Hand-over note after the visit to a groundcare distributor

They sell and hire machines to councils, road contractors and fruit growers, and want a remote-control crawler lawn mower for banks too steep to walk and for rows under low branches. They expect 300 a year. Their own mechanics do the servicing.

What it must do:
- Cut 900 mm wide. Cutting height is set from the handset, at least from 30 to 180 mm.
- Work across slopes of 55 degrees. Climb 20 degrees continuously and 35 degrees for short runs.
- Reach 5 km/h. Mean ground pressure on soft ground below 20 kPa.
- Run on petrol, since the sites have no mains, for an hour on one filling.
- Obey the operator from 200 m. It must stop by itself if the radio link is lost, and hold on the slope with the power off.
- Stop the blades within 5 s. Guard them to ISO 5395, with rigid guarding at least 3 mm below the blades all round.

Where it must fit:
- No longer than 1,800 mm, no wider than 1,500 mm and no higher than 800 mm, at any cutting height and with all its protection fitted.
- No heavier than 500 kg, the limit of their tail lifts.

It lives outdoors in mud, wet grass and dust, is hosed down, and hits stumps and stones. It must survive driving into a tree: allow 3 kN on the front. Blades, tracks and other wear parts must be changeable in a yard without lifting the engine off.

The maker is a general machinery builder with its own machining, fabrication, finishing and assembly. It has outside suppliers for castings, forgings, plastics, rubber, springs, gears and electronics.

**Design reasoning**

## What the bank asks for

I design for about 420 kg, or 4.1 kN. With rolling resistance at a tenth of the weight, 20 degrees needs 4.1 × (0.34 + 0.09) = 1.8 kN of pull, and 35 degrees needs 2.7 kN. Across 55 degrees the weight pulls sideways with 3.4 kN. The centre of mass must then stay below 447 mm, because the full-height track lugs end 638 mm from the middle: 638 / tan 55° = 447.

Two rubber tracks, 180 mm wide with 888 mm between their end road wheels, give 4.1 kN / (2 × 0.18 × 0.888 m²) = 13 kPa on soft ground.

## One rotor between the tracks

Two rotors of about 460 mm could run at engine speed, but they need two spindles and staggered or timed blades. I choose one rotor of 900 mm. At 3,600 rpm its tips would reach 170 m/s, so belts on 112 and 200 mm pulleys slow it to 2,016 rpm and 95 m/s.

The width follows from the cut. A deck 924 mm wide leaves 9 mm beside the blades and 8 mm to each track. The tracks measure 1,300 mm outside, and the skirt bolts 1,332 mm.

Each swinging blade weighs 0.5 kg and pulls 0.5 × 0.37 × 211² = 8.2 kN. A shouldered C45 bush takes this into the 8 mm carrier. Blades are 6 mm wear steel, laser-cut and ground. Three XPZ belts, rated for 17 kW, carry the 12 kW engine's torque and slip on a hard strike.

## The engine rides on the deck

An engine fixed to the chassis would have to drive a rotor that rises 180 mm, over pulley centres only 188 mm apart. The belts could not stay in line. So the engine, clutch and generator stand on the deck and move with the blades. The price is a lifted mass of about 107 kg.

Hydraulic track drive would need pressure hoses across that moving gap. I use electric drive: the engine turns a 2.5 kW generator, and only cables and a low-pressure fuel hose hang in loops.

## Lifting 180 mm without tilting

Two vertical actuators alone would leave the guides to keep the deck level. Instead, four bell cranks carry its corners. On each side a tie bar joins the front and rear crank, and one actuator pushes the bar. The geometry turns 90 mm of rod travel into 180 mm of lift, inside the 100 mm stroke.

The highest cut is the worst case. There the deck moves 3.0 mm per millimetre of rod, so 1.15 kN of deck and wet clippings needs 1.15 × 3.0 / 2 = 1.7 kN per actuator, before friction. Each is rated at 2.5 kN, and its self-locking screw holds the height.

The links then lie 17 degrees from level and pull the deck rearward with 1.15 / tan 17.3° = 3.7 kN, or 1.85 kN on each guide post. The 25 mm post has 82 mm between its socket's mouth and the middle of its ball bush, which gives 152 N m and about 99 MPa. The bush is rated at 6.7 kN and aligns itself to the welded frame.

## Driving and holding each track

The sprocket works at a radius of 97.5 mm.

| Case | Torque per sprocket |
|---|---|
| 20 degrees | 88 N m |
| 35 degrees | 132 N m |
| Holding on 55 degrees, with a tenth in hand | 180 N m |
| Motor and gearbox, rated / peak | 95 / 210 N m |
| Brake, 10 N m × 25 | 250 N m |

A 1.5 kW, 48 V motor gives 4.8 N m at 3,000 rpm. Through a 25:1 worm gearbox at about 80 % efficiency that makes 95 N m. At 4,100 rpm the machine does 6.0 km/h.

At peak torque the track pulls with 210 / 0.0975 = 2.15 kN. Hung 150 mm from the gearbox's face, this would bend the 25 mm shaft end at 210 MPa on every turn. An outboard 6205 bearing cuts the stress at the sprocket to about 34 MPa.

In reverse the idler takes about 4.1 kN. Its die spring is held 40 mm compressed at 107 N/mm, or 4.3 kN. A trapped stone can move it. Drive pull should not, but 5 % in hand is less than the spring's tolerance, so each caged spring must be set by measured load.

## Frame, sheet and wheels

The frame is 50 × 50 × 3 mm S235 tube, sawn, mitred and welded. Leaning uprights carry it on two folded 4 mm track beams. Most other pieces are laser-cut sheet or plate, folded where needed, which suits 300 machines a year without dedicated tools.

Wheel rims are the exception. Twenty-four a machine make 7,200 a year, enough for drawing tools. Sprockets and the large pulley are sand cast and need draft and machining stock. Shafts, hubs and bosses are turned. Most steel outside the box is coated or plated, and powder is masked off bearing seats and threads.

## Power, cables and stopping

Four 12 V, 20 Ah batteries feed the tracks, and a fifth starts the engine. They sit low in the rear box behind a hatch. Its filtered slots let in cooling air, which two fans blow out.

The blade clutch brakes without current, and so do the track motors. The stop button and a lost signal both use this. Leads leave the box through glands, and the lamp's through a grommet. Those for engine and generator hang slack for the full lift, and the hood's leads have service loops.

## Building and servicing

1. Weld and coat the chassis, then slide the assembled wheels into open axle slots.
2. Lower the gear motors into the box. Add shafts, sprockets and outboard bearings, then batteries and control shelf.
3. Build the deck on a bench, raise it from below into its guides, and connect cranks and actuators.
4. Fit tank, covers, tracks and skirts, then hood, lamp and bumper.

Sliding the engine stand 25 mm forward slackens the cutter belts, which come off under the clutch's pulley and over the spindle's. Undoing the tension screw lets the idler back 40 mm to release the track. Batteries slide out to the rear. Blades unbolt from below.

## Check against the brief

- **Cut:** met, 900 mm wide and 20 to 200 mm high between the hard stops. The handset that sets it is still to be specified.
- **Size:** met. It is 1,632 mm long, 1,332 mm over the skirt bolts and 721 mm to the fuel cap's vent. The raised engine stays below that.
- **Mass:** 420 kg is an estimate, to be weighed. It lies under 500 kg.
- **Across 55 degrees:** to be tested. I estimate tipping at 64 degrees. Grip must reach tan 55° = 1.43, which depends on the lugs biting, and engine lubrication at that angle needs proof. A slide would send 420 kg down the bank, so four eyes of 20 mm plate are welded to the rails at the uprights, for a safety rope kept taut from the top. Eyes for the 3.4 kN alone would be too weak: after a slide of 0.3 m, a rope that then stretches 0.5 m jerks with 2 × 3.4 × 0.8 / 0.5 = 10.9 kN. I estimate that the rail's 3 mm wall behind one eye yields at 17 kN straight out and at 12 kN at 45 degrees, so one eye can take the jerk alone straight out. At 45 degrees the estimate leaves only a tenth, so that wall needs a full calculation or a backing plate. A stiffer rope or a longer slide pulls harder, so the manual must ask for that stretch and for a pull within 45 degrees, and a slide on the rope is to be tested.
- **Climbing:** 20 degrees needs 88 of the rated 95 N m, too little in hand on an assumed efficiency and rolling resistance. Both must be measured, and stronger motors fitted if the torque falls short. Continuous climbing is possible only at reduced speed, because the generator gives 2.5 kW. At 35 degrees the motors exceed it, so the length of a run is to be tested. Tipping backward is estimated at 49 degrees, so a tilt sensor stops the climb at 40.
- **Speed:** met, 6.0 km/h.
- **Ground pressure:** met as a mean, 13 kPa.
- **One hour on a filling:** missed across 55 degrees, otherwise to be tested. Six litres at about 5.4 L/h under full load gives 1.1 h. Across 55 degrees the outlet, mid-floor, runs dry with at least 2 L left: 4 / 5.4 = 0.7 h, a miss. The tank needs a pickup that follows the fuel.
- **Radio:** to be tested. The receiver is rated for 500 m, and the controller stops the machine after 0.5 s without signal. That is 0.8 m of blind travel at 6.0 km/h and 0.5 + 3 = 3.5 s of turning blades, where a delay of 3 s would make it 5 m and 6 s. The price is that weak reception stops the machine more often.
- **Holding with the power off:** met by torque, 250 against 180 N m. Grip is to be tested.
- **Blade stop:** about 3 s estimated, to be tested.
- **Guarding:** to be tested. Steel reaches 8 mm below the blades at the sides and rear, and 6 mm at the front. Exactly the 3 mm asked would let in slightly more grass there, but leave nothing to spare for weld distortion. Each deck must be measured there, and the remaining ISO 5395 tests are to be done.
- **Front impact:** 3 kN on the nose is carried by two stays into the frame. Midway between them it bends the nose tube with 3 × 376 / 4 = 282 N m, or 97 MPa against a yield of 235. The hoops' corners are still to be worked out. A real collision is to be tested.
- **Mud, dust and hosing:** not shown. The fan vents and hatch slots let a jet into the box, so they need baffles and a hose test. The wheel bearings have only their own seals, whose life in mud is to be tested.
- **Servicing:** met for blades, tracks and batteries, with the engine left on the deck. Changing the cutter belts is to be tested, as they have only about 10 mm of room over the spindle's end bolt. Changing the generator's belt is to be tested too: it runs above the clutch, which must drop 58 mm to leave the crankshaft but has only 14 mm over the deck. With a torque stop welded under the engine, the stand would have to be lifted with its engine. So the stop is bolted to the stand's side wall; it drops 10 mm to leave the clutch's arm, and has 20 mm over the deck. Once it and the cutter belts are off and the clutch's lead is unplugged, the way round clutch, arm and socket measures about 500 mm. The slack belt is 762 mm long, so it can pass down round them, and at 10 mm wide it fits through the 14 mm below.

Two trade-offs remain. At full track power the motors use 3.0 kW or more against the generator's 2.5 kW, so long hard climbs drain the batteries. The track's pitch of about 77 mm is not a stock size, so tracks are moulded to order.

design.py (build123d, millimetres) builds the pieces and their assembly, and ends with product, the parts list, where each made piece names the folder of its shop programs. Its other words: bodies: what moves as one, the first standing still; joins: how the copies of a body hold; joints: a tree, each at 0 in the pose drawn; stops: copies that meet at the end of a range; loops: pins that close a linkage; couples: gears, screws, belts and cables; followers: pushed along until they touch; rolls: how it runs on the floor; springs: their two ends; cables: drawn only; order: each copy with the way it comes from, and how far; show: about six seconds of the product at work; along: threaded on before the wire is fixed; yearly: how many are made in a year; spec: the ratings, loads, sizes and flows of such a product; drives: what moves each axis. Part 1 of 5:

FILE: design.py
"""Remote-control crawler lawn mower: rubber tracks, a petrol engine on a lifting deck, 900 cut."""
from functools import cache
from math import acos, asin, atan2, cos, degrees, dist, hypot, pi, radians, sin, sqrt, tan

from build123d import *


SIDES = (-1, 1)  # right, left; x points forward from the crankshaft
LEAD_IN = 0.5
EDGE_BREAK, OPEN_HOLE = 0.3, 25  # brushed onto the cut edges of sheet pieces that are too large to tumble; screws and fittings cover the smaller round holes
CLEAR = {3: 3.4, 4: 4.5, 6: 6.6, 8: 9, 10: 11, 12: 13}  # clearance holes
PITCH = {4: 0.7, 6: 1, 8: 1.25, 10: 1.5, 12: 1.75, 16: 2}
FLANGE_HEAD = {6: (14, 10, 6.5), 8: (18, 13, 8), 10: (22, 15, 9.2), 12: (26, 16, 11.5)}  # DIN 6921: flange, flats, height
CLINCH = {4: (5.4, 7.9, 2), 6: (8.7, 11, 4)}  # clinch nuts: hole, body, height
CLINCH_HOLE, STANDOFF_HOLE, PANEL_HOLE = CLINCH[6][0], 4.2, 22.5  # M6 clinch nut, M3 stand-off, 22 mm panel device

# ---- Rubber track
TRACK_W, TRACK_Y = 180, 560  # track centres
BAND, LUG_H, PITCH_LINE = 15, 17, 2.5
LINKS, TEETH, FIRST_HORN = 41, 8, 26
HORN_H, HORN_Y = 30, (12, 29)  # guide horns, across
POCKET = (46, 24)  # sprocket holes
TREAD = BAND + LUG_H
BOW_R, BOW_RUN = (330, 650), 10  # the stiff rubber bows out between the end wheels and the ground

# ---- Wheels
WHEEL_R, IDLER_R, SPROCKET_R = 65, 91, 95
WHEEL_PITCH = 296
WHEEL_X = [-450 + k * WHEEL_PITCH for k in range(4)]
WHEEL_Z, ROCKER = TREAD + WHEEL_R, 2  # the end wheels stand higher, to ease turning
ROAD_WHEELS = list(zip(WHEEL_X, (WHEEL_Z + ROCKER, WHEEL_Z, WHEEL_Z, WHEEL_Z + ROCKER)))
SPROCKET_X, SPROCKET_Z = -590, 233
TOP_RUN = SPROCKET_Z + SPROCKET_R
IDLER_X, IDLER_Z = 647, TOP_RUN - IDLER_R
CARRIER_X, CARRIER_Z = -60, TOP_RUN - WHEEL_R
B6204, B6205 = (20, 47, 14, 28.6), (25, 52, 15, 33.6)  # bore, outside, width, inner ring
RIM_T, RIM_W, RIM_BEND, RIM_AT = 3, 24, 6, 32
RIM_DISH, DISH_R = 8, (32, 44)  # a cone round the hub stiffens the web against the horns' side load
HUB_SHOULDER = RIM_AT + RIM_DISH
HUB_D, HUB_SEAT, HUB_BORE, HUB_L = 57, 54, 43, 116
AXLE_D, COLLAR_D, FORK_GAP = 25, 26, 128
FORK_PLAY = 0.3  # at each side of a wheel as it goes in; its bolts then draw the walls up
BEARING_AT = HUB_L / 2 - B6204[2]
END_THREAD = 27  # tapped depth in the ends of shafts
WASHER_D, WASHER_BORE, WASHER_T = 32, 11.5, 5  # on the ends of shafts
GRIP = 0.02  # a seat is this much under the bearing's ring (N7) or the key (P9)
JOURNAL_GRIP = 0.01  # a turning shaft is this much over the bearing's bore (k5)
FIT = 0.02  # the play of a keyed hub or a standing ring, off the shaft

# ---- Track beam and tensioner
BEAM_T, BEAM_TOP, BEAM_FRONT = 4, 192, 490
BEAM_W = FORK_GAP + 2 * BEAM_T
LOBE_R, SCALLOP_Z = 30, 130
BEAM_WINDOWS, BEAM_WINDOW = (-228, 100), (190, 80)  # mud falls through them
CARRIER_L = 110
CHUTE, CHUTE_Y = (84, 28), 42  # grit falls through bracket and beam under each rim of the carrier roller
GUIDE, GUIDE_WALL, GUIDE_X = 60, 4, (218, 480)
GUIDE_Z = BEAM_TOP + GUIDE / 2
GUIDE_CAP_T = 16
SLIDER, SLIDER_WALL = 50.8, 3
RECOIL, RETRACT, TAKE_UP = 20, 40, 15  # the idler goes back against its spring, back with the screw undone, and forward as the track wears
FORK_T, FORK_BACK_T, FORK_X, FORK_H = 6, 10, GUIDE_X[1] + RETRACT, 58
STOP_X, STOP_D, STOP_PAD, STOP_PAD_T = 400, 10, 40, 12
TENSION_X, TENSION_L = 160, 120
CAGE_L, CAGE_HEAD, CAGE_HOLE, SEAT_T = 300, 10, 17, 16  # an M16 bolt cages the spring, so that the screw only sets the track's sag
SPRING_D, SPRING_BORE, SPRING_FREE, SPRING_RATE = 40, 20, 254, 107  # caged at 4.3 kN, above the 4.1 kN of the drive's peak pull in reverse
SPRING_X = TENSION_X + TENSION_L + CAGE_HEAD + SEAT_T
SPRING_L = FORK_X - SPRING_X
SLIDER_L = SPRING_L - RECOIL  # it butts on the seat before the spring is overstrained

# ---- Skirt
SKIRT_T, SKIRT_GAP = 2, 6  # it stands outside the track, whose rear run passes its heel when the drive pulls it straight
SKIRT_Y = TRACK_Y + TRACK_W / 2 + SKIRT_GAP
SKIRT_TOP, SKIRT_FOOT, SKIRT_LIP = 303, 73, 22
SKIRT_ENDS, SKIRT_R = (-601, 646), (64, 55)
SKIRT_HEELS, HEEL_R = (-530, 480), 40
FOOT_LIP_ENDS = (-490, SKIRT_HEELS[1])  # the lower lip begins ahead of the taut rear run
WINDOW_X, WINDOW_Z = (93, 239), 192
HUB_HOLE = (-570, 238, 60)
CRESCENT_ROWS, CRESCENT_PITCH = ((-495, 5), (-233, 7), (329, 6)), 43.5
CRESCENT_Z, CRESCENT_H, CRESCENT_BOW = 195, 106, (19, 29)
SKIRT_BOLT_X, SKIRT_BOLT_Z = (-274, 290), (129, 238)
POST_T, POST_W, POST_PAD, POST_THREAD = 12, 16, 24, 14
POST_REACH = SKIRT_Y - TRACK_Y - BEAM_W / 2

# ---- Chassis
RAIL, RAIL_WALL, TUBE_R = 50, 3, 5
RAIL_Y, RAIL_Z = 385, 437  # rail centres
RAIL_TOP, RAIL_UNDER = RAIL_Z + RAIL / 2, RAIL_Z - RAIL / 2
BOX_FRONT, FRAME_FRONT, CORNER_X = -464, 664, 498
FRONT_X = FRAME_FRONT - RAIL / 2
FRONT_HALF = RAIL_Y - (FRONT_X - CORNER_X)
UPRIGHT, UPRIGHT_LEAN, UPRIGHT_FOOT = 40, 25, 506  # lean and foot
UPRIGHT_X = (BOX_FRONT + UPRIGHT / 2, 456)
UPRIGHT_TOP = (RAIL_UNDER, 435)
GUSSET_T = 8
ROPE_EYE, ROPE_EYE_X = (46, 28, 20, 18), (BOX_FRONT + RAIL / 2, UPRIGHT_X[1])  # foot, reach, thickness and hole; one at each upright
CRUSH_D, CRUSH_WALL, CRUSH_HOLE = 22, 4.5, 22.25  # their welds are dressed flush under bolt heads and mounts

# ---- Rear box
BOX_T, BOX_REAR, BOX_Y = 2, -758, 440
BOX_FLOOR, BOX_KNEE = 135, (-690, 240)
BOX_SEAM, SEAM_GAP, BOX_TOP = 475, 2, 683
HOOD_KNEE = (-609, 553)
SIDE_T, DRAIN_D = 4, 10
BOX_IN = BOX_Y - SIDE_T
LIP_W, LIP_GAP = 28, 0.5
LIP_TOP = BOX_TOP - BOX_T - LIP_GAP
HOOD_SCREWS = [(BOX_FRONT - 17, y) for y in (-300, -150, 150, 300)]
TAB_Y, TAB_Z, TAB_T, TAB_W = 400, 435, 6, 36
VENT = (-608, 565)
VENT_RINGS, VENT_SLOT = (41, 29), 7
FAN, FAN_T, FAN_HOLES = 110, 25, 94
HOOD_HOLES = [(BOX_REAR + 9, z) for z in (521, 541)]
BEACON = (-540, -250)
ANTENNA, STOP_BUTTON, KEY_SWITCH = (-540, 250), (-520, 636), (-520, 580)
HOOD_SWITCHES = (STOP_BUTTON, KEY_SWITCH)
HATCH_W, HATCH_TOP, HATCH_SILL, HATCH_LAP = 480, 425, 92, (26, 11)  # it runs that far down the tub's slope, so that the batteries slide out
HATCH_SCREW_Y, HATCH_SCREW_Z, HATCH_SCREW_LOW = HATCH_W / 2 + 12, (275, 405), 75
INLETS, INLET, INLET_PITCH, INLET_Z, FILTER = 29, (130, 6), 14, 340, (420, 150, 10)  # the cooling air comes in through the hatch
LIFT_GLAND, DECK_GLAND_Z = (349, 652), 380
DECK_GLANDS = {"starter": -285, "engine": -240, "earth": -195, "generator plus": 100, "generator minus": 145, "clutch": 215}
GLANDS = [(s * LIFT_GLAND[0], LIFT_GLAND[1]) for s in SIDES] + [(y, DECK_GLAND_Z) for y in DECK_GLANDS.values()]
GLAND_D, GLAND_HOLE = 20, 20.5
GROMMET, GROMMET_HOLE = (RAIL_Y, RAIL_TOP + 11), 11  # the lamp's lead is tied on top of the left rail
LAMP_LEAD, TIE_X = 5, (-110, 190, 400)

# ---- Track drive; all of it
WORM_X, WORM_RATIO = SPROCKET_X - 63, 25
GEAR_Y, GEAR_HALF, GEAR_TOP = BOX_IN - 82, 56, 95
GEAR_FLANGE, GEAR_FLANGE_T, GEAR_PILOT, GEAR_BOLTS = 142, 10, 115, 150  # size 63 worm gearbox, output flange FA
MOTOR, MOTOR_L, MOTOR_BOLTS, MOTOR_PILOT, MOTOR_SHAFT = 110, 175, 130, 95, 19  # 110 frame
MOTOR_SOCKET, MOTOR_SOCKET_Z = (24, 56, 30), 132
SHAFT_D, SHAFT_BODY, SPROCKET_BORE = 25, 34, 28
KEY_W, KEY_H, KEY_SINK = 8, 7, 4  # DIN 6885
KEYWAY_H = 3.3
LONG_KEY, SHORT_KEY = 40, 28
SPROCKET_T, SPROCKET_TIP, SPROCKET_HUB = 18, 108, (56, 50)
TOOTH_ROOT, TOOTH_TIP, DRAFT = 38, 16, 2
PLATE_Y, PLATE_T = 612, 8
HOUSING_D, HOUSING_L, HOUSING_BOLTS, HOUSING_LIP = 92, 20, 72, 44
PLATE_BOLTS = [(x, z) for x in (-446, -404) for z in (216, 264)]
SHAFT_Y = (GEAR_Y - 45, GEAR_Y + GEAR_HALF + 4, TRACK_Y - SPROCKET_HUB[1] / 2, PLATE_Y - 1)
SHAFT_KEYS = ((GEAR_Y, SHAFT_D), (TRACK_Y, SPROCKET_BORE))

# ---- Lift
CRANK_X = (-234, 285)
SHORT_ARM, SHORT_ANGLE = 104, 68
LONG_ARM, LONG_DROP = 142, 26
TIE_PIN = (SHORT_ARM * cos(radians(SHORT_ANGLE)), SHORT_ARM * sin(radians(SHORT_ANGLE)))
LINK_PIN = (-LONG_ARM * cos(radians(LONG_DROP)), -LONG_ARM * sin(radians(LONG_DROP)))
LUG_Z = RAIL_Z + 2 * LINK_PIN[1]
LUG_FOOT = (-75, 60)  # along the deck from the pin: spreads the moment of the link's slanting pull
CRANK_T, CRANK_R, EYE_R = 4, 27, 18
LINK_T, LINK_R = 4, 34
CRANK_GAP, LINK_GAP, CLEVIS_GAP = 62, 76, 32  # the cranks clear the welds of the rail's bosses
SLEEVE_D, SLEEVE_BORE, SLEEVE_EDGE = 15.94, 12.2, 0.3
PIVOT_TORQUE = 40  # N m: 16 kN, or 235 MPa on a sleeve's ends
BUSH = (16, 18, 12, 24, 1)  # bore, outside, length, flange, flange thickness
BUSH_GRIP = 0.04  # a bush is this much over its seat
BOSS_D, BOSS_SPIGOT, BOSS_HOLE = 28, 24, 24.2
RAIL_BOSS_D, RAIL_BOSS_HOLE = 24.8, 25
END_PLAY = 1
PIN_HOLE = 12.2
TIE_T, TIE_TOP, TIE_H = 3, 23, 30
TIE_HOLES, BRACKET_HOLES = [(32, 8), (68, 8)], [(-384, 511), (-392, 492)]
ANCHOR, ROD_PIN = (-400, 602), (38, 610)
ACTUATOR_L = dist(ANCHOR, ROD_PIN)
ACTUATOR_RISE = degrees(atan2(ROD_PIN[1] - ANCHOR[1], ROD_PIN[0] - ANCHOR[0]))
BRACKET_T, CLEVIS_T = 4, 4
ARM_H, ARM_END = 20, 70  # the brackets run on under the cover
COVER_T, COVER_W, COVER_X, COVER_FOOT, COVER_R = 1.5, 92, (-390, 143), 565, 45
COVER_LIP = 22  # on the inner side
COVER_SEAT_T, COVER_SEAT_W, COVER_SEAT_END = 6, 74, -295
COVER_SCREWS, COVER_BOLT_X = (-374, -312), 54
CHEVRONS, CHEVRON_X, CHEVRON_PITCH = 12, -208, 22.3
CHEVRON_Z, CHEVRON_H, CHEVRON_TIP, CHEVRON_W = 626, 55, 32, 11
COLUMN_X, COLUMN_Y, COLUMN_D = 44, 320, 25
BLOCK_L, BLOCK_W, BLOCK_H, BLOCK_BOLTS = 110, 65, 71, 66
SHIM_T, SHIM_HOLE = 2, 30  # chosen at assembly to suit the welded frame
COLUMN_BUSH = (25.04, 40, 58)  # one self-aligning ball bush a post: it takes the links' thrust, and the links alone keep the deck level
BLOCK_SEAT, COLUMN_HOLE, RETAINER_T, RETAINER_SCREWS = COLUMN_BUSH[2] + 0.2, 27, 3, 84
SOCKET_D, SOCKET_BORE, SOCKET_H = 40, COLUMN_D + 0.05, 70
BRACE_T, BRACE_L, BRACE_H = 4, 110, 62
STOP_SLEEVE = (30, 2)

CUT, CUT_RANGE, CUT_R = 160, (20, 200), 450
LIFT_RANGE = [h - CUT for h in CUT_RANGE]
DECK_X, DECK_R, DECK_T, DECK_TOP = 188, 462, 3, CUT + 68
DECK_REAR, NOSE_X = -324, DECK_X + 30  # the round front stands off from the blades, further than the curtain can fold
DECK_FOOT, MOUTH_Z, MOUTH, CURTAIN_FOOT = CUT - 8, CUT - 6, 58, CUT - 15  # steel reaches 6 or more below the blades all round; 3 is asked (ISO 5395)
RIB_T, RIB_H, RIB_HALF = 5, 26, 420
STRINGER_Y = (-338, -55, 55, 338)  # beside the posts and the spindle
PLUG_HOLE = 40  # the clutch's bolt comes out through it
CURTAIN_T, CURTAIN_TOP, CURTAIN_ARC = 5, DECK_TOP - 16, 62
STRIP_T, STRIP_W = 3, 22
CURTAIN_Z = CURTAIN_TOP - STRIP_W / 2
CURTAIN_BOLTS = [14.5 * k for k in range(-4, 5)]  # degrees from straight ahead
SPINDLE_Z = (CUT + 44, DECK_TOP + 44)  # outer faces of the bearings
SPINDLE_BODY, SPINDLE_FLANGE, SPINDLE_BOLTS, SPINDLE_COLLAR = 68, (114, 8), 92, 31
RING_D, RING_T = 32, 4
BLADE_T, BLADE_W, BLADE_NECK, BLADE_EDGE, BLADE_BEVEL, BLADE_LAND = 6, 80, 56, 90, 30, 0.5
BLADE_PIN_R, BLADE_BUSH, BLADE_HOLE = 300, (24, 38, 6), 24.3
BLADE_SPIGOT = (18, 7)  # carries the blade's pull of 8 kN into the carrier
CUP_T = 2
CARRIER_T, CARRIER_W, CARRIER_END = 8, 100, 30
BLADE_HUB = (60, 44, SPINDLE_Z[0] - RING_T - CUT - BLADE_T)
GROOVE_W, GROOVE_H, GROOVE_ANGLE, GROOVE_PITCH, GROOVE_EDGE = 9.7, 11, 38, 12, 8  # ISO 4183 SPZ, datum diameters over 80
DRIVE_D, DRIVEN_D = 116, 204  # datum 112 and 200: three XPZ belts carry 17 kW, and the blades run at 95 m/s
ENGINE_PULLEY, GENERATOR_PULLEY = 104, 94  # datum 100 and 90: one XPZ belt carries 4.5 kW
PULLEY_RECESS, PULLEY_WEB, PULLEY_HUB = 172, (35, 42), (50, 68)
CLUTCH_D, CLUTCH_HUB, CLUTCH_STOP, CLUTCH_STOP_Y = 120, 35, (20, 6), -85
CLUTCH_STOP_BOLTS = (CUT + 98, CUT + 120)  # heights on the stand's right wall
CLUTCH_LEAD = (-20, CUT + 145)  # x and z of its socket, and of its gland in the stand
PTO_D, PTO_L, PTO_KEY, PTO_BOLT = 25.4, 80.2, 6.35, 11.11  # SAE J609: 1 in shaft, 3 5/32 in long, 1/4 in key, 7/16-20 thread
STAND_T, STAND_X, STAND_Y, STAND_FOOT = 4, (-310, 312), 155, (178, 218)
ENGINE_Z, ENGINE_BOLTS, ENGINE_PILOT = CUT + 178, 254, 90
PTO_SHOULDER, CLUTCH_FOOT = ENGINE_Z - 6, ENGINE_Z - 81
PULLEY_Z = DECK_TOP + 14  # a belt passes under the pulleys
STAND_BOLT_X, STAND_BOLT_Y = (-270, 115), 198
STAND_BOLTS = [(x, s * STAND_BOLT_Y) for x in STAND_BOLT_X for s in SIDES]
WELD_NUT_HOLE, WELD_NUT_COLLAR = 12.5, (12.4, 1.15)  # DIN 929 M10: the hole, and the collar that centres the nut in it
SLACKEN, STRETCH = 25, 15  # how far stand and generator slide forward to free their belts, and back to tension them
JACK_D, JACK_L, JACK_X, JACK_Z = 10, 80, 158, DECK_TOP + 19  # two screws push the stand back; their size, and the place of their tips
JACK_W, JACK_T = 30, (8, 12)  # pad and lug
TAB_END = JACK_X + 7
JACK_LUG_X = TAB_END + SLACKEN + 5
GENERATOR_X, GENERATOR_D, GENERATOR_EARS = -232, 128, 82
GUARD_T, GUARD_LEG, GUARD_Z = 1.5, 32, (DECK_TOP + 3, ENGINE_Z - 2)
GUARD_SCREW = (16, DECK_TOP + 48)
GUARD_BOLTS = [(x, s, GUARD_SCREW[1]) for s in SIDES for x in (STAND_X[0] + GUARD_SCREW[0], STAND_X[1] - GUARD_SCREW[0])]
CLIP_BOLT, CLIP_RISE, CLIP_BORE = (-205, -1, DECK_TOP + 51), 22, 20  # holds the engine's leads on the stand

# ---- Fuel tank, 6 litres
TANK_T, TANK_BACK_T, TANK_FRONT = 2, 3, -354
TANK_Y, TANK_Z = (-330, 60), (465, 630)
TANK_EAR, TANK_BOLT_Z = 24, (490, 565)
TANK_BOLTS = [(y, z) for y in (TANK_Y[0] - TANK_EAR / 2, TANK_Y[1] + TANK_EAR / 2) for z in TANK_BOLT_Z]
NECK, NECK_D, NECK_BORE, NECK_TOP, NECK_THREAD = (-388, -230), 48, 38, 703, 16
CAP_D, CAP_H = 62, 22
OUTLET, OUTLET_D, OUTLET_L = (-385, -120), 24, 12

# ---- Bumper
HOOP_D, HOOP_WALL, HOOP_BEND = 45, 2.5, 70
HOOP_X, HOOP_Y = 702, 450
KINK_Z, VEE_Z, VEE_SLOPE, HOOP_FOOT = 472, 504, 17.5, 320
KNEE_L = 14  # the corner is welded from sawn pie cuts
NOSE_D, NOSE, NOSE_Y = 42, (846, 436), (250, 330)
NOSE_TOP = VEE_Z + NOSE_Y[1] * tan(radians(VEE_SLOPE))
NOSE_L = dist(NOSE, (HOOP_X, NOSE_TOP))
NOSE_T = 1.5
STAY_Y, STAY_T, MOUNT_T, MOUNT_W, MOUNT_BOLTS = 188, 6, 8, 92, 56
BUMPER_BOLTS = [s * STAY_Y + k * MOUNT_BOLTS / 2 for s in SIDES for k in SIDES]
LAMP_SCREWS, LAMP_Z, LAMP_H = 110, 385, 40  # it shines out between the nose and the lower hoop
LAMP_BRACKET_T, LAMP_X = 6, FRONT_X - 14

# ---- Electrics; all of it
BATTERY, BATTERY_X, POLE = (181, 77, 167), -575, (76, 24)
BATTERY_Y = [k * BATTERY[1] for k in range(-2, 3)]
BATTERY_Z = BOX_FLOOR + 2 * BOX_T
STRAP_T, STRAP_W, STRAP_BOLT, PAD_T = 3, 40, 222, 4
SHELF_Z, SHELF_X, SHELF_Y = 444, (-752, -474), 280
LEDGE_T, LEDGE_W, LEDGE_REACH = 6, 28, 45
SHELF_SCREWS = [(x, s * 266) for x in (BOX_REAR + BOX_T + LEDGE_REACH, BOX_FRONT - BOX_T - LEDGE_REACH) for s in SIDES]
DRIVER, DRIVER_SIZE, DRIVER_POSTS = (-611, -178), (200, 150, 62), (-60, -30, 30, 60)
BOARD, BOARD_SIZE, BOARD_T = (-611, -15), (170, 110), 1.6
BOARD_HOLES = [(i * (BOARD_SIZE[0] / 2 - 5), j * (BOARD_SIZE[1] / 2 - 5)) for i in (-1, 0, 1) for j in SIDES]
POWER_PLUGS = {"supply": -72, "right lift": -45, "left lift": -9, "engine": 27, "clutch": 52, "lamp": 70}  # along the board's two rows
SIGNAL_PLUGS = {"driver": -60, "key": -48, "receiver": -36, "stop": 12, "contactor": 23, "right fan": 34, "left fan": 45, "indicator": 56, "tilt": 68}
PLUGS = {**{name: (x, 39) for name, x in POWER_PLUGS.items()}, **{name: (x, -44) for name, x in SIGNAL_PLUGS.items()}}
STANDOFF_L = 10
DIN_RAIL, DIN_L, WAY_OFFSET = (-611, 125), 190, 74
RAIL_DEVICES = {"Breaker": (-52, 54, 80, 72, 10), "Fuse holder": (-10, 27, 80, 66, 4), "Supply fuse holder": (14, 18, 80, 62, 4),
                "Terminal block": (48, 45, 80, 50, 0)}  # middle, length, width, height, handle
SHELF_WAYS, WAY = [(x, DIN_RAIL[1] + s * WAY_OFFSET) for x, s in ((-657, -1), (-572, -1), (-594, 1))], (73, 25)
CONTACTOR, RECEIVER, TILT_SENSOR = (-640, 245), (-552, 237), (-672, 192)
DUCT_X, DUCT_L = (-732, -494), 420
DEVICE_SCREWS = {
    "driver": [(DRIVER[0] + i * 92, DRIVER[1] + j * 60) for i in SIDES for j in SIDES],
    "rail": [(DIN_RAIL[0] + i * 85, DIN_RAIL[1]) for i in SIDES],
    "contactor": [(CONTACTOR[0] + i * 36, CONTACTOR[1]) for i in SIDES],
    "receiver": [(RECEIVER[0] + i * 32, RECEIVER[1]) for i in SIDES],
    "tilt": [(TILT_SENSOR[0] + i * 24, TILT_SENSOR[1]) for i in SIDES],
    "duct": [(x, j * 180) for x in DUCT_X for j in SIDES],
}
DEVICE_NUTS = [place for places in DEVICE_SCREWS.values() for place in places]

UP = (Align.CENTER, Align.CENTER, Align.MIN)
DOWN = (Align.CENTER, Align.CENTER, Align.MAX)
CUT_OUT = Mode.SUBTRACT


# ================================================================ Sketch helpers
def outline(corners):
    """A face through corners (x, y), or (x, y, radius) where the corner is rounded."""
    points, runs = [Vector(c[0], c[1]) for c in corners], []
    for k, p in enumerate(points):
        radius = corners[k][2] if len(corners[k]) > 2 else 0
        a, b = (points[k - 1] - p).normalized(), (points[(k + 1) % len(points)] - p).normalized()
        half = acos(max(-1, min(1, a.dot(b)))) / 2
        runs.append((p + a * (radius / tan(half)), p + (a + b).normalized() * (radius / sin(half) - radius), p + b * (radius / tan(half))) if radius else (p,))
    edges = []
    for run, following in zip(runs, runs[1:] + runs[:1]):
        edges += [Edge.make_three_point_arc(*run)] if len(run) > 1 else []
        edges += [Edge.make_line(run[-1], following[0])] if (run[-1] - following[0]).length > 1e-6 else []
    return Face(Wire(edges))


def tangents(circles):
    """The outward direction of each straight of a band laid anticlockwise round circles (x, y, radius)."""
    pairs = zip(circles, circles[1:] + circles[:1])
    return [atan2(b[1] - a[1], b[0] - a[0]) - acos((a[2] - b[2]) / dist(a[:2], b[:2])) for a, b in pairs]


def hull(circles):
    """The face inside a band laid anticlockwise round circles (x, y, radius)."""
    on = lambda c, angle: Vector(c[0] + c[2] * cos(angle), c[1] + c[2] * sin(angle))
    angles, edges = tangents(circles), []
    for k, circle in enumerate(circles):
        start, end = angles[k - 1], angles[k]
        if circle[2]:
            edges.append(Edge.make_three_point_arc(on(circle, start), on(circle, start + (end - start) % (2 * pi) / 2), on(circle, end)))
        edges.append(Edge.make_line(on(circle, end), on(circles[(k + 1) % len(circles)], end)))
    return Face(Wire(edges))


def folded(points, thickness, radius=None):
    """The section of a folded sheet: one face runs through the points, the metal lies to its left."""
    radius = radius or thickness
    ways = [(Vector(*b) - Vector(*a)).normalized() for a, b in zip(points, points[1:])]
    near, far = [], []
    for k, point in enumerate(points):
        a, b = ways[max(k - 1, 0)], ways[min(k, len(ways) - 1)]
        other = Vector(*point) + Vector(-(a + b).Y, (a + b).X) * (thickness / (1 + a.dot(b)))
        turn = a.cross(b).Z
        radii = (0, 0) if abs(turn) < 1e-9 else (radius + thickness, radius) if turn > 0 else (radius, radius + thickness)
        near.append((*point, radii[0]))
        far.append((other.X, other.Y, radii[1]))
    return outline(near + far[::-1])


def holes(places, diameter):
    """Round faces at those places, for a sketch to add or cut out."""
    return [Pos(*place) * Face(Wire.make_circle(diameter / 2)) for place in places]


def axle_slot(x, z, angle):
    """Open toward that angle, with a flared mouth: an axle's bolt slides in, and bears on the round end."""
    half = CLEAR[10] / 2
    slot = outline([(-half, -half, half), (LOBE_R - 12, -half), (LOBE_R + 6, -half - 6), (LOBE_R + 6, half + 6), (LOBE_R - 12, half), (-half, half, half)])
    return Pos(x, z) * Rot(0, 0, angle) * slot


def square_of(circle, x=0, y=0):
    """Four places on a bolt circle, at 45 degrees."""
    return [(x + i * circle / sqrt(8), y + j * circle / sqrt(8)) for i in SIDES for j in SIDES]


def rims(part, diameter, *heights):
    """The round edges of that diameter at those heights."""
    return [e for e in part.edges().filter_by(GeomType.CIRCLE) if abs(2 * e.radius - diameter) < 1e-3 and any(abs(e.arc_center.Z - z) < 1e-3 for z in heights)]


def cut_edges(panel, thickness, open_from=OPEN_HOLE):
    """The rims of a sheet's outline, slots and open holes, on both skins."""
    faces = {}
    for face in panel.faces():
        for edge in face.edges():
            faces.setdefault(edge, []).append(face)
    covered = [edge for face in panel.faces() for wire in face.inner_wires() if len(wire.edges()) < 3 and wire.length < pi * open_from - 0.01 for edge in wire.edges()]
    corners = [edge for edge, pair in faces.items() if pair[0].normal_at(edge @ 0.5).get_angle(pair[-1].normal_at(edge @ 0.5)) > 45]
    return [edge for edge in corners if abs(edge.length - thickness) > 0.01 and edge not in covered]


def brushed(blank, thickness, open_from=OPEN_HOLE):
    """A cut and folded panel, with the edges that a hand meets broken."""
    with BuildPart() as panel:
        add(blank)
        chamfer(cut_edges(panel.part, thickness, open_from), EDGE_BREAK)
    return panel.part


def box_section(size, wall):
    """The section of a square tube."""
    ring = lambda half, radius: outline([(half, -half, radius), (half, half, radius), (-half, half, radius), (-half, -half, radius)]).outer_wire()
    return Face(ring(size / 2, wall + 2), [ring(size / 2 - wall, 2)])


def tapped_end(z, way, diameter=10, depth=END_THREAD):
    """The section of a tapped hole in a shaft's end, with its tap drill's run-on and point."""
    core = (diameter - PITCH[diameter]) / 2
    steps = [(0, 0), (diameter / 2, 0), (diameter / 2, depth), (core, depth), (core, depth + 5), (0, depth + 5 + core / tan(radians(59)))]
    return outline([(r, z + way * d) for r, d in steps])


def across(x, y, z, way):
    """A place whose z axis points to the left (1) or right (-1)."""
    return Location((x, y, z), (-90 * way, 0, 0))


def along(x, y, z, way=1):
    """A place whose z axis points forward (1) or back (-1)."""
    return Location((x, y, z), (0, 90 * way, 0))


def hanging(x, y, z):
    """A place whose z axis points down."""
    return Location((x, y, z), (180, 0, 0))


# ================================================================ Chassis
def mitred_tube(length, start, end):
    """Rail tube along x from 0; each end is cut back on its -y side by that angle."""
    back = [RAIL * tan(radians(angle)) for angle in (start, end)]
    with BuildPart() as tube:
        with BuildSketch(Plane.YZ.offset(-RAIL)):
            add(box_section(RAIL, RAIL_WALL))
        extrude(amount=length + 2 * RAIL)
        with BuildSketch():
            add(outline([(back[0], -RAIL), (length - back[1], -RAIL), (length + back[1], RAIL), (-back[0], RAIL)]))
        extrude(amount=RAIL, both=True, mode=Mode.INTERSECT)
    return tube.part


RAIL_L, CORNER_L, MITRE = CORNER_X - BOX_FRONT, (FRONT_X - CORNER_X) * sqrt(2), 22.5
BLOCK_BOLT_X = [COLUMN_X + k * BLOCK_BOLTS / 2 for k in SIDES]


def make_rail():
    with BuildPart() as rail:
        add(mitred_tube(RAIL_L, 0, MITRE))
        with BuildSketch(Plane.XZ):
            add(holes([(x - BOX_FRONT, 0) for x in CRANK_X], RAIL_BOSS_HOLE))
            add(holes([(x - BOX_FRONT, 0) for x in BLOCK_BOLT_X], CRUSH_HOLE))
        extrude(amount=RAIL, both=True, mode=CUT_OUT)
    return rail.part


def make_frame_corner():
    return mitred_tube(CORNER_L, MITRE, MITRE)


def make_front_member():
    with BuildPart() as member:
        add(mitred_tube(2 * FRONT_HALF, MITRE, MITRE))
        with BuildSketch(Plane.XZ):
            add(holes([(FRONT_HALF + y, 0) for y in BUMPER_BOLTS], CRUSH_HOLE))
        extrude(amount=RAIL, both=True, mode=CUT_OUT)
    return member.part


def make_lamp_bracket():
    half, foot = LAMP_SCREWS / 2 + 12, LAMP_Z - LAMP_H / 2
    with BuildPart() as bracket:
        with BuildSketch(Plane.YZ):
            add(outline([(-half, RAIL_UNDER), (-half, foot, 10), (half, foot, 10), (half, RAIL_UNDER)]))
            add(holes([(k * LAMP_SCREWS / 2, LAMP_Z) for k in SIDES], 6), mode=CUT_OUT)
        extrude(amount=-LAMP_BRACKET_T)
    return bracket.part


def make_rope_eye():
    """Lies flat against the rail's outside, and takes the shackle of a safety rope."""
    foot, reach, thickness, hole = ROPE_EYE
    with BuildPart() as eye:
        with BuildSketch():
            add(hull([(-foot / 2, 0, 0), (foot / 2, 0, 0), (0, reach, 20)]))
            add(holes([(0, reach)], hole), mode=CUT_OUT)
        extrude(amount=thickness)
    return eye.part


def make_rear_member():
    return mitred_tube(2 * RAIL_Y - RAIL, 0, 0)


def upright_length(top):
    return (top - BEAM_TOP) / cos(radians(UPRIGHT_LEAN))


UPRIGHT_NOTCH = Rot(0, 0, -UPRIGHT_LEAN) * Pos(RAIL_Y - UPRIGHT_FOOT, RAIL_Z - BEAM_TOP)  # the rail, seen from the upright's foot


def make_rear_upright(top=UPRIGHT_TOP[0]):
    length, rise = upright_length(top), UPRIGHT * tan(radians(UPRIGHT_LEAN))
    with BuildPart() as upright:
        with BuildSketch(Plane.XY.offset(-UPRIGHT)):
            add(box_section(UPRIGHT, RAIL_WALL))
        extrude(amount=length + 2 * UPRIGHT)
        with BuildSketch(Plane.YZ):
            add(outline([(-UPRIGHT, rise), (UPRIGHT, -rise), (UPRIGHT, length - rise), (-UPRIGHT, length + rise)]))
        extrude(amount=UPRIGHT, both=True, mode=Mode.INTERSECT)
    return upright.part


def make_front_upright():
    with BuildPart() as upright:
        add(make_rear_upright(UPRIGHT_TOP[1]))
        with BuildSketch(Plane.YZ), Locations(UPRIGHT_NOTCH):
            RectangleRounded(RAIL, RAIL, TUBE_R)
        extrude(amount=UPRIGHT, both=True, mode=CUT_OUT)
    return upright.part


def plain_tube(outside, bore, length):
    with BuildPart() as tube:
        with BuildSketch():
            Circle(outside / 2)
            Circle(bore / 2, mode=CUT_OUT)
        extrude(amount=length)
    return tube.part


def make_crush_tube():
    return plain_tube(CRUSH_D, CRUSH_D - 2 * CRUSH_WALL, RAIL)


def boss_length(gap):
    return gap - END_PLAY - 2 * BUSH[4]


def make_rail_boss():
    length = boss_length(CRANK_GAP)
    with BuildPart() as boss:
        add(plain_tube(RAIL_BOSS_D, BUSH[1], length))
        chamfer(rims(boss, BUSH[1], 0, length) + rims(boss, RAIL_BOSS_D, 0, length), LEAD_IN)
    return boss.part


def track_beam_blank():
    """A channel, open downward, with a lobe at each axle and scallops between them."""
    half, foot = BEAM_W / 2, WHEEL_Z - LOBE_R
    edge = [(BOX_FRONT, BEAM_TOP + 1), (BOX_FRONT, WHEEL_Z + 40, 4), (WHEEL_X[0] - LOBE_R, WHEEL_Z + 20, 15), (WHEEL_X[0] - LOBE_R, foot, 25)]
    for x in WHEEL_X[:-1]:
        edge += [(x + 40, foot, 50), (x + 110, SCALLOP_Z, 90), (x + WHEEL_PITCH - 110, SCALLOP_Z, 90), (x + WHEEL_PITCH - 40, foot, 50)]
    edge += [(WHEEL_X[-1] + LOBE_R, foot, 25), (BEAM_FRONT, WHEEL_Z + 40, 30), (BEAM_FRONT, BEAM_TOP + 1)]
    with BuildPart() as beam:
        with BuildSketch(Plane.YZ):
            add(folded([(half, foot - 1), (half, BEAM_TOP), (-half, BEAM_TOP), (-half, foot - 1)], BEAM_T))
        extrude(amount=BEAM_FRONT + 10, both=True)
        with BuildSketch(Plane.XZ):
            add(outline(edge))
            add([axle_slot(x, z, -90) for x, z in ROAD_WHEELS], mode=CUT_OUT)
        extrude(amount=BEAM_W, both=True, mode=Mode.INTERSECT)
        with BuildSketch(Plane.XY.offset(BEAM_TOP)):
            with Locations([(x, 0) for x in BEAM_WINDOWS]):
                SlotOverall(*BEAM_WINDOW)
            with Locations([(CARRIER_X, s * CHUTE_Y) for s in SIDES]):
                RectangleRounded(*CHUTE, 4)
        extrude(amount=-BEAM_T, mode=CUT_OUT)
    return beam.part


def make_track_beam():
    return brushed(track_beam_blank(), BEAM_T)


def make_carrier_bracket():
    half, axle = BEAM_W / 2, CARRIER_Z - BEAM_TOP
    with BuildPart() as bracket:
        with BuildSketch(Plane.YZ):
            add(folded([(-half, axle + LOBE_R + 1), (-half, 0), (half, 0), (half, axle + LOBE_R + 1)], BEAM_T))
        extrude(amount=CARRIER_L, both=True)
        with BuildSketch(Plane.XZ):
            add(hull([(-CARRIER_L / 2, -1, 0), (CARRIER_L / 2, -1, 0), (CARRIER_L / 2, 30, 0), (0, axle, LOBE_R), (-CARRIER_L / 2, 30, 0)]))
            add(axle_slot(0, axle, 90), mode=CUT_OUT)
        extrude(amount=BEAM_W, both=True, mode=Mode.INTERSECT)
        with BuildSketch(), Locations([(0, s * CHUTE_Y) for s in SIDES]):
            RectangleRounded(*CHUTE, 4)
        extrude(amount=BEAM_T, mode=CUT_OUT)
    return bracket.part


def make_skirt_post():
    """A plate on edge: its back is welded to the beam's wall, and a pad reaches out to each of the skirt's bolts."""
    bolt = (SKIRT_BOLT_Z[1] - SKIRT_BOLT_Z[0]) / 2
    neck, end = bolt - POST_PAD / 2, bolt + POST_PAD / 2
    half = [(POST_T, neck, 6), (POST_REACH, neck, 2), (POST_REACH, end, 2), (0, end, 0)]
    thread_hole = revolve(Plane.XZ * tapped_end(0, -1, 8, POST_THREAD), Axis.Z)
    with BuildPart() as post:
        with BuildSketch(Plane.YZ):
            add(outline(half + [(y, -z, radius) for y, z, radius in half[::-1]]))
        extrude(amount=POST_W / 2, both=True)
        with Locations([across(0, POST_REACH, k * bolt, 1) for k in SIDES]):
            add(thread_hole, mode=CUT_OUT)
    return post.part


def make_bearing_post():
    front, top = PLATE_BOLTS[-1][0] + 18, PLATE_BOLTS[-1][1] + 18
    with BuildPart() as post:
        with BuildSketch(Plane.XZ):
            add(outline([(BOX_FRONT, BEAM_TOP), (front + 40, BEAM_TOP), (front, top, 8), (BOX_FRONT, top, 8)]))
            add(holes(PLATE_BOLTS, 10), mode=CUT_OUT)
        extrude(amount=POST_T / 2, both=True)
    return post.part


def make_drive_gusset():
    """Ties the box's side plate to the rear upright and the track beam."""
    wall = TRACK_Y - FORK_GAP / 2
    with BuildPart() as gusset:
        with BuildSketch(Plane.YZ):
            add(outline([(BOX_Y, 145), (wall + 3, 145, 3), (wall + 3, 230, 10), (BOX_Y + 20, 310, 5), (BOX_Y, 310)]))
        extrude(amount=GUSSET_T / 2, both=True)
    return gusset.part


def make_front_gusset():
    """Lies on the back of the front upright, and ties it to the beam's wall and the tensioner's guide."""
    wall, guide, top = TRACK_Y - BEAM_W / 2, TRACK_Y - GUIDE / 2, 300
    middle = UPRIGHT_FOOT - (top - BEAM_TOP) * tan(radians(UPRIGHT_LEAN))
    with BuildPart() as gusset:
        with BuildSketch(Plane.YZ):
            add(outline([(wall - 8, 125, 4), (wall, 125), (wall, BEAM_TOP), (guide, BEAM_TOP), (guide, GUIDE_Z + 24), (middle + 10, top, 8), (middle - 14, top, 5)]))
        extrude(amount=GUSSET_T / 2, both=True)
    return gusset.part


def make_tension_guide():
    with BuildPart() as guide:
        with BuildSketch(Plane.YZ):
            add(box_section(GUIDE, GUIDE_WALL))
        extrude(amount=GUIDE_X[1] - GUIDE_X[0])
        with Locations((STOP_X - GUIDE_X[0], 0, 0)):  # the stop screw
            Cylinder(CLEAR[STOP_D] / 2, GUIDE, align=UP, mode=CUT_OUT)
    return guide.part


def make_stop_pad():
    with BuildPart() as pad:
        with BuildSketch():
            RectangleRounded(STOP_PAD, STOP_PAD, 5)
            Circle(STOP_D / 2, mode=CUT_OUT)
        extrude(amount=STOP_PAD_T)
    return pad.part


def make_guide_cap():
    with BuildPart() as cap:
        with BuildSketch():
            RectangleRounded(GUIDE - 2, GUIDE - 2, TUBE_R)
            Circle(8, mode=CUT_OUT)
        extrude(amount=GUIDE_CAP_T)
    return cap.part


def actuator_bracket_blank():
    rear, top = BOX_FRONT + RAIL + 1, BOX_TOP - COVER_T - COVER_SEAT_T
    with BuildPart() as bracket:
        with BuildSketch(Plane.XZ):
            add(outline([(rear, 390, 4), (-328, 459, 4), (-382, 582, 20), (COVER_SEAT_END, top - ARM_H, 40), (ARM_END, top - ARM_H, 5), (ARM_END, top),
                         (ANCHOR[0] - 22, top), (ANCHOR[0] - 22, ANCHOR[1] - 14, 20), (rear, ANCHOR[1] - 34, 20)]))
            add(holes([ANCHOR], PIN_HOLE) + holes(BRACKET_HOLES, 4), mode=CUT_OUT)
        extrude(amount=BRACKET_T / 2, both=True)
    return bracket.part


def make_actuator_bracket():
    return brushed(actuator_bracket_blank(), BRACKET_T)


def make_cover_seat():
    half = COVER_SEAT_W / 2
    with BuildPart() as seat:
        with BuildSketch():
            add(outline([(BOX_FRONT, -half), (COVER_SEAT_END, -half, 5), (COVER_SEAT_END, half, 5), (BOX_FRONT, half)]))
            add(holes([(x, 0) for x in COVER_SCREWS], 6), mode=CUT_OUT)
        extrude(amount=COVER_SEAT_T)
    return seat.part


def make_cover_bridge():
    with BuildPart() as bridge:
        with BuildSketch():
            RectangleRounded(2 * (ARM_END - COVER_BOLT_X), COVER_SEAT_W, 5)
            Circle(3, mode=CUT_OUT)
        extrude(amount=COVER_SEAT_T)
    return bridge.part


# ================================================================ Rear box
TUB = [(BOX_REAR, BOX_SEAM), (BOX_REAR, BOX_KNEE[1]), (BOX_KNEE[0], BOX_FLOOR), (BOX_FRONT - BOX_T, BOX_FLOOR)]
TUB_SLOPE = degrees(atan2(BOX_KNEE[1] - BOX_FLOOR, BOX_KNEE[0] - BOX_REAR))
SLOPE = Pos(BOX_REAR, 0, BOX_KNEE[1]) * Rot(0, TUB_SLOPE, 0)  # x runs down the tub's slope from the knee, z into the box
HATCH_SCREWS = ([along(BOX_REAR, s * HATCH_SCREW_Y, z) for s in SIDES for z in HATCH_SCREW_Z]
                + [SLOPE * Pos(HATCH_SCREW_LOW, s * HATCH_SCREW_Y) for s in SIDES])  # on the tub's outside, facing in
HOOD = [(BOX_FRONT, BOX_TOP), (HOOD_KNEE[0], BOX_TOP), (BOX_REAR, HOOD_KNEE[1]), (BOX_REAR, BOX_SEAM + SEAM_GAP)]


def side_plate_blank():
    with BuildPart() as plate:
        with BuildSketch(Plane.XZ):
            add(outline([TUB[0], (*TUB[1], 2 * BOX_T), (*TUB[2], 2 * BOX_T), (BOX_FRONT, BOX_FLOOR), (BOX_FRONT, BOX_SEAM)]))
            add(holes([(SPROCKET_X, SPROCKET_Z)], GEAR_PILOT + 0.4), mode=CUT_OUT)
            add(holes(square_of(GEAR_BOLTS, SPROCKET_X, SPROCKET_Z), CLEAR[10]), mode=CUT_OUT)
        extrude(amount=SIDE_T / 2, both=True)
    return plate.part


def make_side_plate():
    return brushed(side_plate_blank(), SIDE_T)


def round_the_knee(out, top, down):
    """A line that far outside the tub, from that height on its back to that far down its slope."""
    end = (SLOPE * Pos(down, 0, -out)).position
    return [(BOX_REAR - out, top), (BOX_REAR - out, BOX_KNEE[1] - out * tan(radians(45 - TUB_SLOPE / 2))), (end.X, end.Z)]


def box_floor_blank():
    with BuildPart() as floor:
        with BuildSketch(Plane.XZ):
            add(folded(TUB, BOX_T))
        extrude(amount=BOX_IN, both=True)
        with BuildSketch(Plane.XY.offset(BOX_FLOOR)):  # strap bolts and drains
            add(holes([(BATTERY_X, s * STRAP_BOLT) for s in SIDES], CLEAR[6] + 1))
            add(holes([(x, s * 270) for x in (-665, -490) for s in SIDES], DRAIN_D))
        extrude(amount=BOX_T, mode=CUT_OUT)
        with BuildSketch(Plane.YZ.offset(BOX_REAR)):
            add(holes([(s * TAB_Y, TAB_Z) for s in SIDES], CLEAR[6] + 1))
        extrude(amount=BOX_T, mode=CUT_OUT)
        with BuildSketch(Plane.XZ):
            add(folded(round_the_knee(BOX_T, HATCH_TOP, HATCH_SILL), 3 * BOX_T, BOX_T))
        extrude(amount=HATCH_W / 2, both=True, mode=CUT_OUT)
        with Locations(HATCH_SCREWS):
            Cylinder(CLINCH_HOLE / 2, 3 * BOX_T, mode=CUT_OUT)
    return floor.part


def make_box_floor():
    return brushed(box_floor_blank(), BOX_T, open_from=DRAIN_D)


def battery_hatch_blank():
    """Folded round the tub's knee. Its slots let the cooling air in, past batteries, gearboxes and motors to the fans."""
    with BuildPart() as hatch:
        with BuildSketch(Plane.XZ):
            add(folded(round_the_knee(BOX_T, HATCH_TOP + HATCH_LAP[1], HATCH_SILL + HATCH_LAP[1]), BOX_T, 2 * BOX_T))
        extrude(amount=HATCH_W / 2 + HATCH_LAP[0], both=True)
        with Locations(HATCH_SCREWS):
            Cylinder((CLEAR[6] + 1) / 2, 3 * BOX_T, mode=CUT_OUT)
        with BuildSketch(Plane.YZ.offset(BOX_REAR)), Locations((0, INLET_Z)), GridLocations(INLET_PITCH, 1, INLETS, 1):
            SlotOverall(*INLET, rotation=90)
        extrude(amount=-BOX_T, mode=CUT_OUT)
    return hatch.part


def make_battery_hatch():
    return brushed(battery_hatch_blank(), BOX_T)


def box_front_blank():
    top, wide = LIP_TOP, BOX_Y - BOX_T - 0.5
    with BuildPart() as front:
        with BuildSketch(Plane.XZ):
            add(folded([(BOX_FRONT, BOX_FLOOR), (BOX_FRONT, top), (BOX_FRONT - LIP_W, top)], BOX_T))
        extrude(amount=wide, both=True)
        with BuildSketch(Plane.YZ.offset(BOX_FRONT)):
            with Locations([(s * (BOX_IN + 5), BOX_SEAM + SEAM_GAP) for s in SIDES]):  # room for the side plates
                Rectangle(10, BOX_SEAM, align=(Align.CENTER, Align.MAX))
            add(holes(GLANDS, GLAND_HOLE))
            add(holes([GROMMET], GROMMET_HOLE))
            add(holes(TANK_BOLTS, CLINCH_HOLE))
        extrude(amount=-BOX_T, mode=CUT_OUT)
        with BuildSketch(Plane.XY.offset(top)):
            add(holes(HOOD_SCREWS, CLINCH_HOLE))
        extrude(amount=-BOX_T, mode=CUT_OUT)
    return front.part


def make_box_front():
    return brushed(box_front_blank(), BOX_T)


def make_shelf_ledge():
    with BuildPart() as ledge:
        with BuildSketch():
            add(hull([(-LEDGE_REACH, -LEDGE_W / 2, 0), (0, 0, LEDGE_W / 2), (-LEDGE_REACH, LEDGE_W / 2, 0)]))
            Circle(3, mode=CUT_OUT)
        extrude(amount=LEDGE_T)
    return ledge.part


def battery_tray_blank():
    half = BATTERY[0] / 2 + 0.4 + BOX_T
    with BuildPart() as tray:
        with BuildSketch(Plane.XZ):
            add(folded([(-half, 25), (-half, 0), (half, 0), (half, 25)], BOX_T))
        extrude(amount=BATTERY_Y[-1] + BATTERY[1] / 2 - 4, both=True)
    return tray.part


def make_battery_tray():
    return brushed(battery_tray_blank(), BOX_T)


def battery_strap_blank():
    inner, top, end = BATTERY_Y[-1] + BATTERY[1] / 2 + PAD_T, BOX_T + BATTERY[2] + PAD_T, STRAP_BOLT + 14
    with BuildPart() as strap:
        with BuildSketch(Plane.YZ):
            add(folded([(-end, 0), (-inner, 0), (-inner, top), (inner, top), (inner, 0), (end, 0)], STRAP_T))
        extrude(amount=STRAP_W / 2, both=True)
        with BuildSketch():
            add(holes([(0, s * STRAP_BOLT) for s in SIDES], CLINCH_HOLE))
        extrude(amount=STRAP_T, mode=CUT_OUT)
    return strap.part


def make_battery_strap():
    return brushed(battery_strap_blank(), STRAP_T)


def make_shelf():
    with BuildPart() as shelf:
        with BuildSketch(Plane.XZ):
            add(folded([(SHELF_X[0], 20), (SHELF_X[0], 0), (SHELF_X[1], 0), (SHELF_X[1], 20)], BOX_T))
        extrude(amount=SHELF_Y, both=True)
        with BuildSketch():
            add(holes(SHELF_SCREWS, CLEAR[6] + 1))
            add(holes(DEVICE_NUTS, CLINCH[4][0]))
            add(holes([(BOARD[0] + x, BOARD[1] + y) for x, y in BOARD_HOLES], STANDOFF_HOLE))
            with Locations(SHELF_WAYS):
                SlotOverall(*WAY)
        extrude(amount=BOX_T, mode=CUT_OUT)
    return shelf.part


def hood_blank():
    with BuildPart() as hood:
        with BuildSketch(Plane.XZ):
            add(folded(HOOD, BOX_T))
        extrude(amount=BOX_Y, both=True)
        with BuildSketch(Plane.XY.offset(BOX_TOP)):
            add(holes(HOOD_SCREWS, CLEAR[6] + 1))
            add(holes([BEACON, ANTENNA], PANEL_HOLE))
        extrude(amount=-BOX_T, mode=CUT_OUT)
    return hood.part


def make_hood():
    return brushed(hood_blank(), BOX_T)

def hood_side_blank(switches=()):
    """The vent is two rings of slots round a triangle of slots."""
    slope = atan2(BOX_TOP - HOOD_KNEE[1], HOOD_KNEE[0] - BOX_REAR)
    top, rear = BOX_TOP - BOX_T, BOX_REAR + BOX_T
    edge = [(BOX_FRONT, top), (HOOD_KNEE[0] + BOX_T * tan(slope / 2), top, BOX_T), (rear, HOOD_KNEE[1] - BOX_T * tan(pi / 4 - slope / 2), BOX_T),
            (rear, BOX_SEAM + SEAM_GAP), (BOX_FRONT, BOX_SEAM + SEAM_GAP)]
    with BuildPart() as side:
        with BuildSketch(Plane.XZ):
            add(outline(edge))
            with Locations(VENT):
                for radius, span in zip(VENT_RINGS, (104, 98)):
                    for middle in (0, 120, 240):
                        SlotArc(Edge.make_circle(radius, start_angle=middle - span / 2, end_angle=middle + span / 2), VENT_SLOT, mode=CUT_OUT)
                with PolarLocations(12, 3):
                    SlotOverall(28, 4, rotation=90, mode=CUT_OUT)
            add(holes(square_of(FAN_HOLES * sqrt(2), *VENT), CLEAR[4]) + holes(HOOD_HOLES, 3), mode=CUT_OUT)
            if switches:
                add(holes(switches, PANEL_HOLE), mode=CUT_OUT)
        extrude(amount=BOX_T / 2, both=True)
    return side.part


def make_right_hood_side():
    return brushed(hood_side_blank(), BOX_T)


def make_left_hood_side():
    return brushed(hood_side_blank(HOOD_SWITCHES), BOX_T)


def make_hood_tab():
    with BuildPart() as tab:
        with BuildSketch(Plane.YZ):
            with Locations((0, 30)):
                RectangleRounded(TAB_W, 90, 8)
            Circle(3, mode=CUT_OUT)
        extrude(amount=TAB_T)
    return tab.part


# ================================================================ Running gear
def make_wheel_hub():
    end, seat = HUB_L / 2, B6204[1] - GRIP
    half = [(HUB_D / 2, HUB_SHOULDER), (HUB_SEAT / 2, HUB_SHOULDER), (HUB_SEAT / 2, end), (seat / 2, end), (seat / 2, BEARING_AT), (HUB_BORE / 2, BEARING_AT)]
    with BuildPart() as hub:
        with BuildSketch(Plane.XZ):
            add(outline(half + [(r, -z) for r, z in half[::-1]]))
        revolve(axis=Axis.Z)
        chamfer(rims(hub, HUB_SEAT, -end, end) + rims(hub, seat, -end, end), LEAD_IN)
    return hub.part


def make_idler_hub():
    return make_wheel_hub()


RIM_HOLE = HUB_SEAT + 0.3


def make_wheel_rim(radius=WHEEL_R):
    """A drawn cup with a dished web; two of them, back to back on a hub, straddle the track's horns."""
    with BuildPart() as rim:
        with BuildSketch(Plane.XZ):
            add(folded([(RIM_HOLE / 2, RIM_DISH), (DISH_R[0], RIM_DISH), (DISH_R[1], 0), (radius, 0), (radius, RIM_W)], RIM_T, RIM_BEND))
        revolve(axis=Axis.Z)
    return rim.part


def make_idler_rim():
    return make_wheel_rim(IDLER_R)


def make_wheel_axle():
    end, seat = FORK_GAP / 2 - FORK_PLAY - 0.5, (B6204[0] - FIT) / 2
    half = [(AXLE_D / 2, BEARING_AT), (seat, BEARING_AT), (seat, end), (0, end)]
    with BuildPart() as axle:
        with BuildSketch(Plane.XZ):
            add(outline(half + [(r, -z) for r, z in half[::-1]]))
            add([tapped_end(k * end, -k) for k in SIDES], mode=CUT_OUT)
        revolve(axis=Axis.Z)
        chamfer(rims(axle, 2 * seat, -end, end), LEAD_IN)
    return axle.part


def make_axle_collar():
    length = (FORK_GAP - HUB_L) / 2 - FORK_PLAY
    with BuildPart() as collar:
        add(plain_tube(COLLAR_D, B6204[0] + 0.2, length))
        chamfer(rims(collar, COLLAR_D, length), LEAD_IN)
    return collar.part


STOP_SLOT_X = (STOP_X - TAKE_UP - STOP_D / 2 - FORK_X, STOP_X + RETRACT + STOP_D / 2 + 2 - FORK_X)


def make_idler_slider():
    with BuildPart() as slider:
        with BuildSketch(Plane.YZ):
            add(box_section(SLIDER, SLIDER_WALL))
        extrude(amount=-SLIDER_L)
        with BuildSketch(), Locations((sum(STOP_SLOT_X) / 2, 0)):
            SlotOverall(STOP_SLOT_X[1] - STOP_SLOT_X[0], CLEAR[STOP_D])
        extrude(amount=SLIDER, mode=CUT_OUT)
    return slider.part


FORK_AXLE = (IDLER_X - FORK_X, IDLER_Z - GUIDE_Z)


def make_fork_back():
    with BuildPart() as back:
        with BuildSketch(Plane.YZ):
            Rectangle(FORK_GAP, FORK_H)
            Circle(CAGE_HOLE / 2, mode=CUT_OUT)
        extrude(amount=FORK_BACK_T)
    return back.part


def make_fork_cheek():
    with BuildPart() as cheek:
        with BuildSketch(Plane.XZ):
            add(hull([(0, -FORK_H / 2, 0), (40, -FORK_H / 2, 0), (*FORK_AXLE, 26), (0, FORK_AXLE[1] + 26, 0)]))
            add(axle_slot(*FORK_AXLE, 0), mode=CUT_OUT)
        extrude(amount=FORK_T / 2, both=True)
    return cheek.part


def make_spring_seat():
    with BuildPart() as seat:
        with BuildSketch():
            RectangleRounded(SLIDER, SLIDER, TUBE_R)
            Circle(CAGE_HOLE / 2, mode=CUT_OUT)
        extrude(amount=SEAT_T)
    return seat.part


def keyway(to=SHAFT_D / 2 + KEYWAY_H, width=KEY_W):
    """The section of a hub's keyway, toward +x."""
    return outline([(0, -width / 2), (to, -width / 2), (to, width / 2), (0, width / 2)])


def sprocket_casting(stock=0):
    """The toothed disc, drafted both ways from its middle, and the hub with its machining stock."""
    root = sqrt(SPROCKET_R**2 - TOOTH_ROOT**2 / 4)
    with BuildPart() as casting:
        with BuildSketch() as disc:
            Circle(SPROCKET_R)
            with PolarLocations(0, TEETH):
                add(outline([(root - 10, -TOOTH_ROOT / 2), (root, -TOOTH_ROOT / 2), (SPROCKET_TIP, -TOOTH_TIP / 2, 5),
                             (SPROCKET_TIP, TOOTH_TIP / 2, 5), (root, TOOTH_ROOT / 2), (root - 10, TOOTH_ROOT / 2)]))
            fillet([v for v in disc.vertices() if abs(hypot(v.X, v.Y) - SPROCKET_R) < 0.01], 5)
        extrude(amount=SPROCKET_T / 2, taper=DRAFT)
        with BuildSketch(Plane.XZ):
            hub, end = SPROCKET_HUB[0] / 2 + stock, SPROCKET_HUB[1] / 2 + stock
            add(outline([(0, 0), (hub + 8, 0), (hub + 8, SPROCKET_T / 2), (hub + stock / 3, SPROCKET_T / 2, 4 if stock else 0), (hub, end), (0, end)]))
        revolve(axis=Axis.Z)
        with PolarLocations(62, 6):  # lightening holes
            Cone(19, 19 + SPROCKET_T / 2 * tan(radians(2 * DRAFT)), SPROCKET_T / 2, align=UP, mode=CUT_OUT)
        mirror(about=Plane.XY)
    return casting.part


def make_sprocket():
    end = SPROCKET_HUB[1] / 2
    with BuildPart() as sprocket:
        add(sprocket_casting())
        Hole(SPROCKET_BORE / 2)
        chamfer(rims(sprocket, SPROCKET_BORE, -end, end), LEAD_IN)
        extrude(keyway(SPROCKET_BORE / 2 + KEYWAY_H), amount=end, both=True, mode=CUT_OUT)
    return sprocket.part


def key_seat(z, length, diameter=SHAFT_D, width=KEY_W - GRIP):
    """The floor of a shaft's keyseat (P9), which faces +x."""
    half = width / 2
    return Plane((diameter / 2 - KEY_SINK, 0, z), x_dir=(0, 0, 1), z_dir=(1, 0, 0)) * hull([(half - length / 2, 0, half), (length / 2 - half, 0, half)])


JOURNAL_D = B6205[0] + JOURNAL_GRIP


def make_drive_shaft():
    """From the inner end: the gearbox's seat, the body, the sprocket's seat, the bearing's journal."""
    z = [y - SHAFT_Y[0] for y in SHAFT_Y]
    gear, body, seat, step = (SHAFT_D - FIT) / 2, SHAFT_BODY / 2, (SPROCKET_BORE - FIT) / 2, z[2] + SPROCKET_HUB[1] - 1
    with BuildPart() as shaft:
        with BuildSketch(Plane.XZ):
            add(outline([(0, 0), (gear, 0), (gear, z[1]), (body, z[1]), (body, z[2]), (seat, z[2]), (seat, step), (JOURNAL_D / 2, step), (JOURNAL_D / 2, z[3]), (0, z[3])]))
            add(tapped_end(z[3], -1), mode=CUT_OUT)
        revolve(axis=Axis.Z)
        chamfer(rims(shaft, 2 * gear, 0) + rims(shaft, 2 * seat, step) + rims(shaft, JOURNAL_D, z[3]), LEAD_IN)
        for y, diameter in SHAFT_KEYS:
            extrude(key_seat(y - SHAFT_Y[0], LONG_KEY, diameter), amount=KEY_H, dir=(1, 0, 0), mode=CUT_OUT)
    return shaft.part


def make_sprocket_spacer():
    return plain_tube(RING_D, SHAFT_D + 0.2, PLATE_Y - B6205[2] - TRACK_Y - SPROCKET_HUB[1] / 2)


def make_end_washer():
    return plain_tube(WASHER_D, WASHER_BORE, WASHER_T)
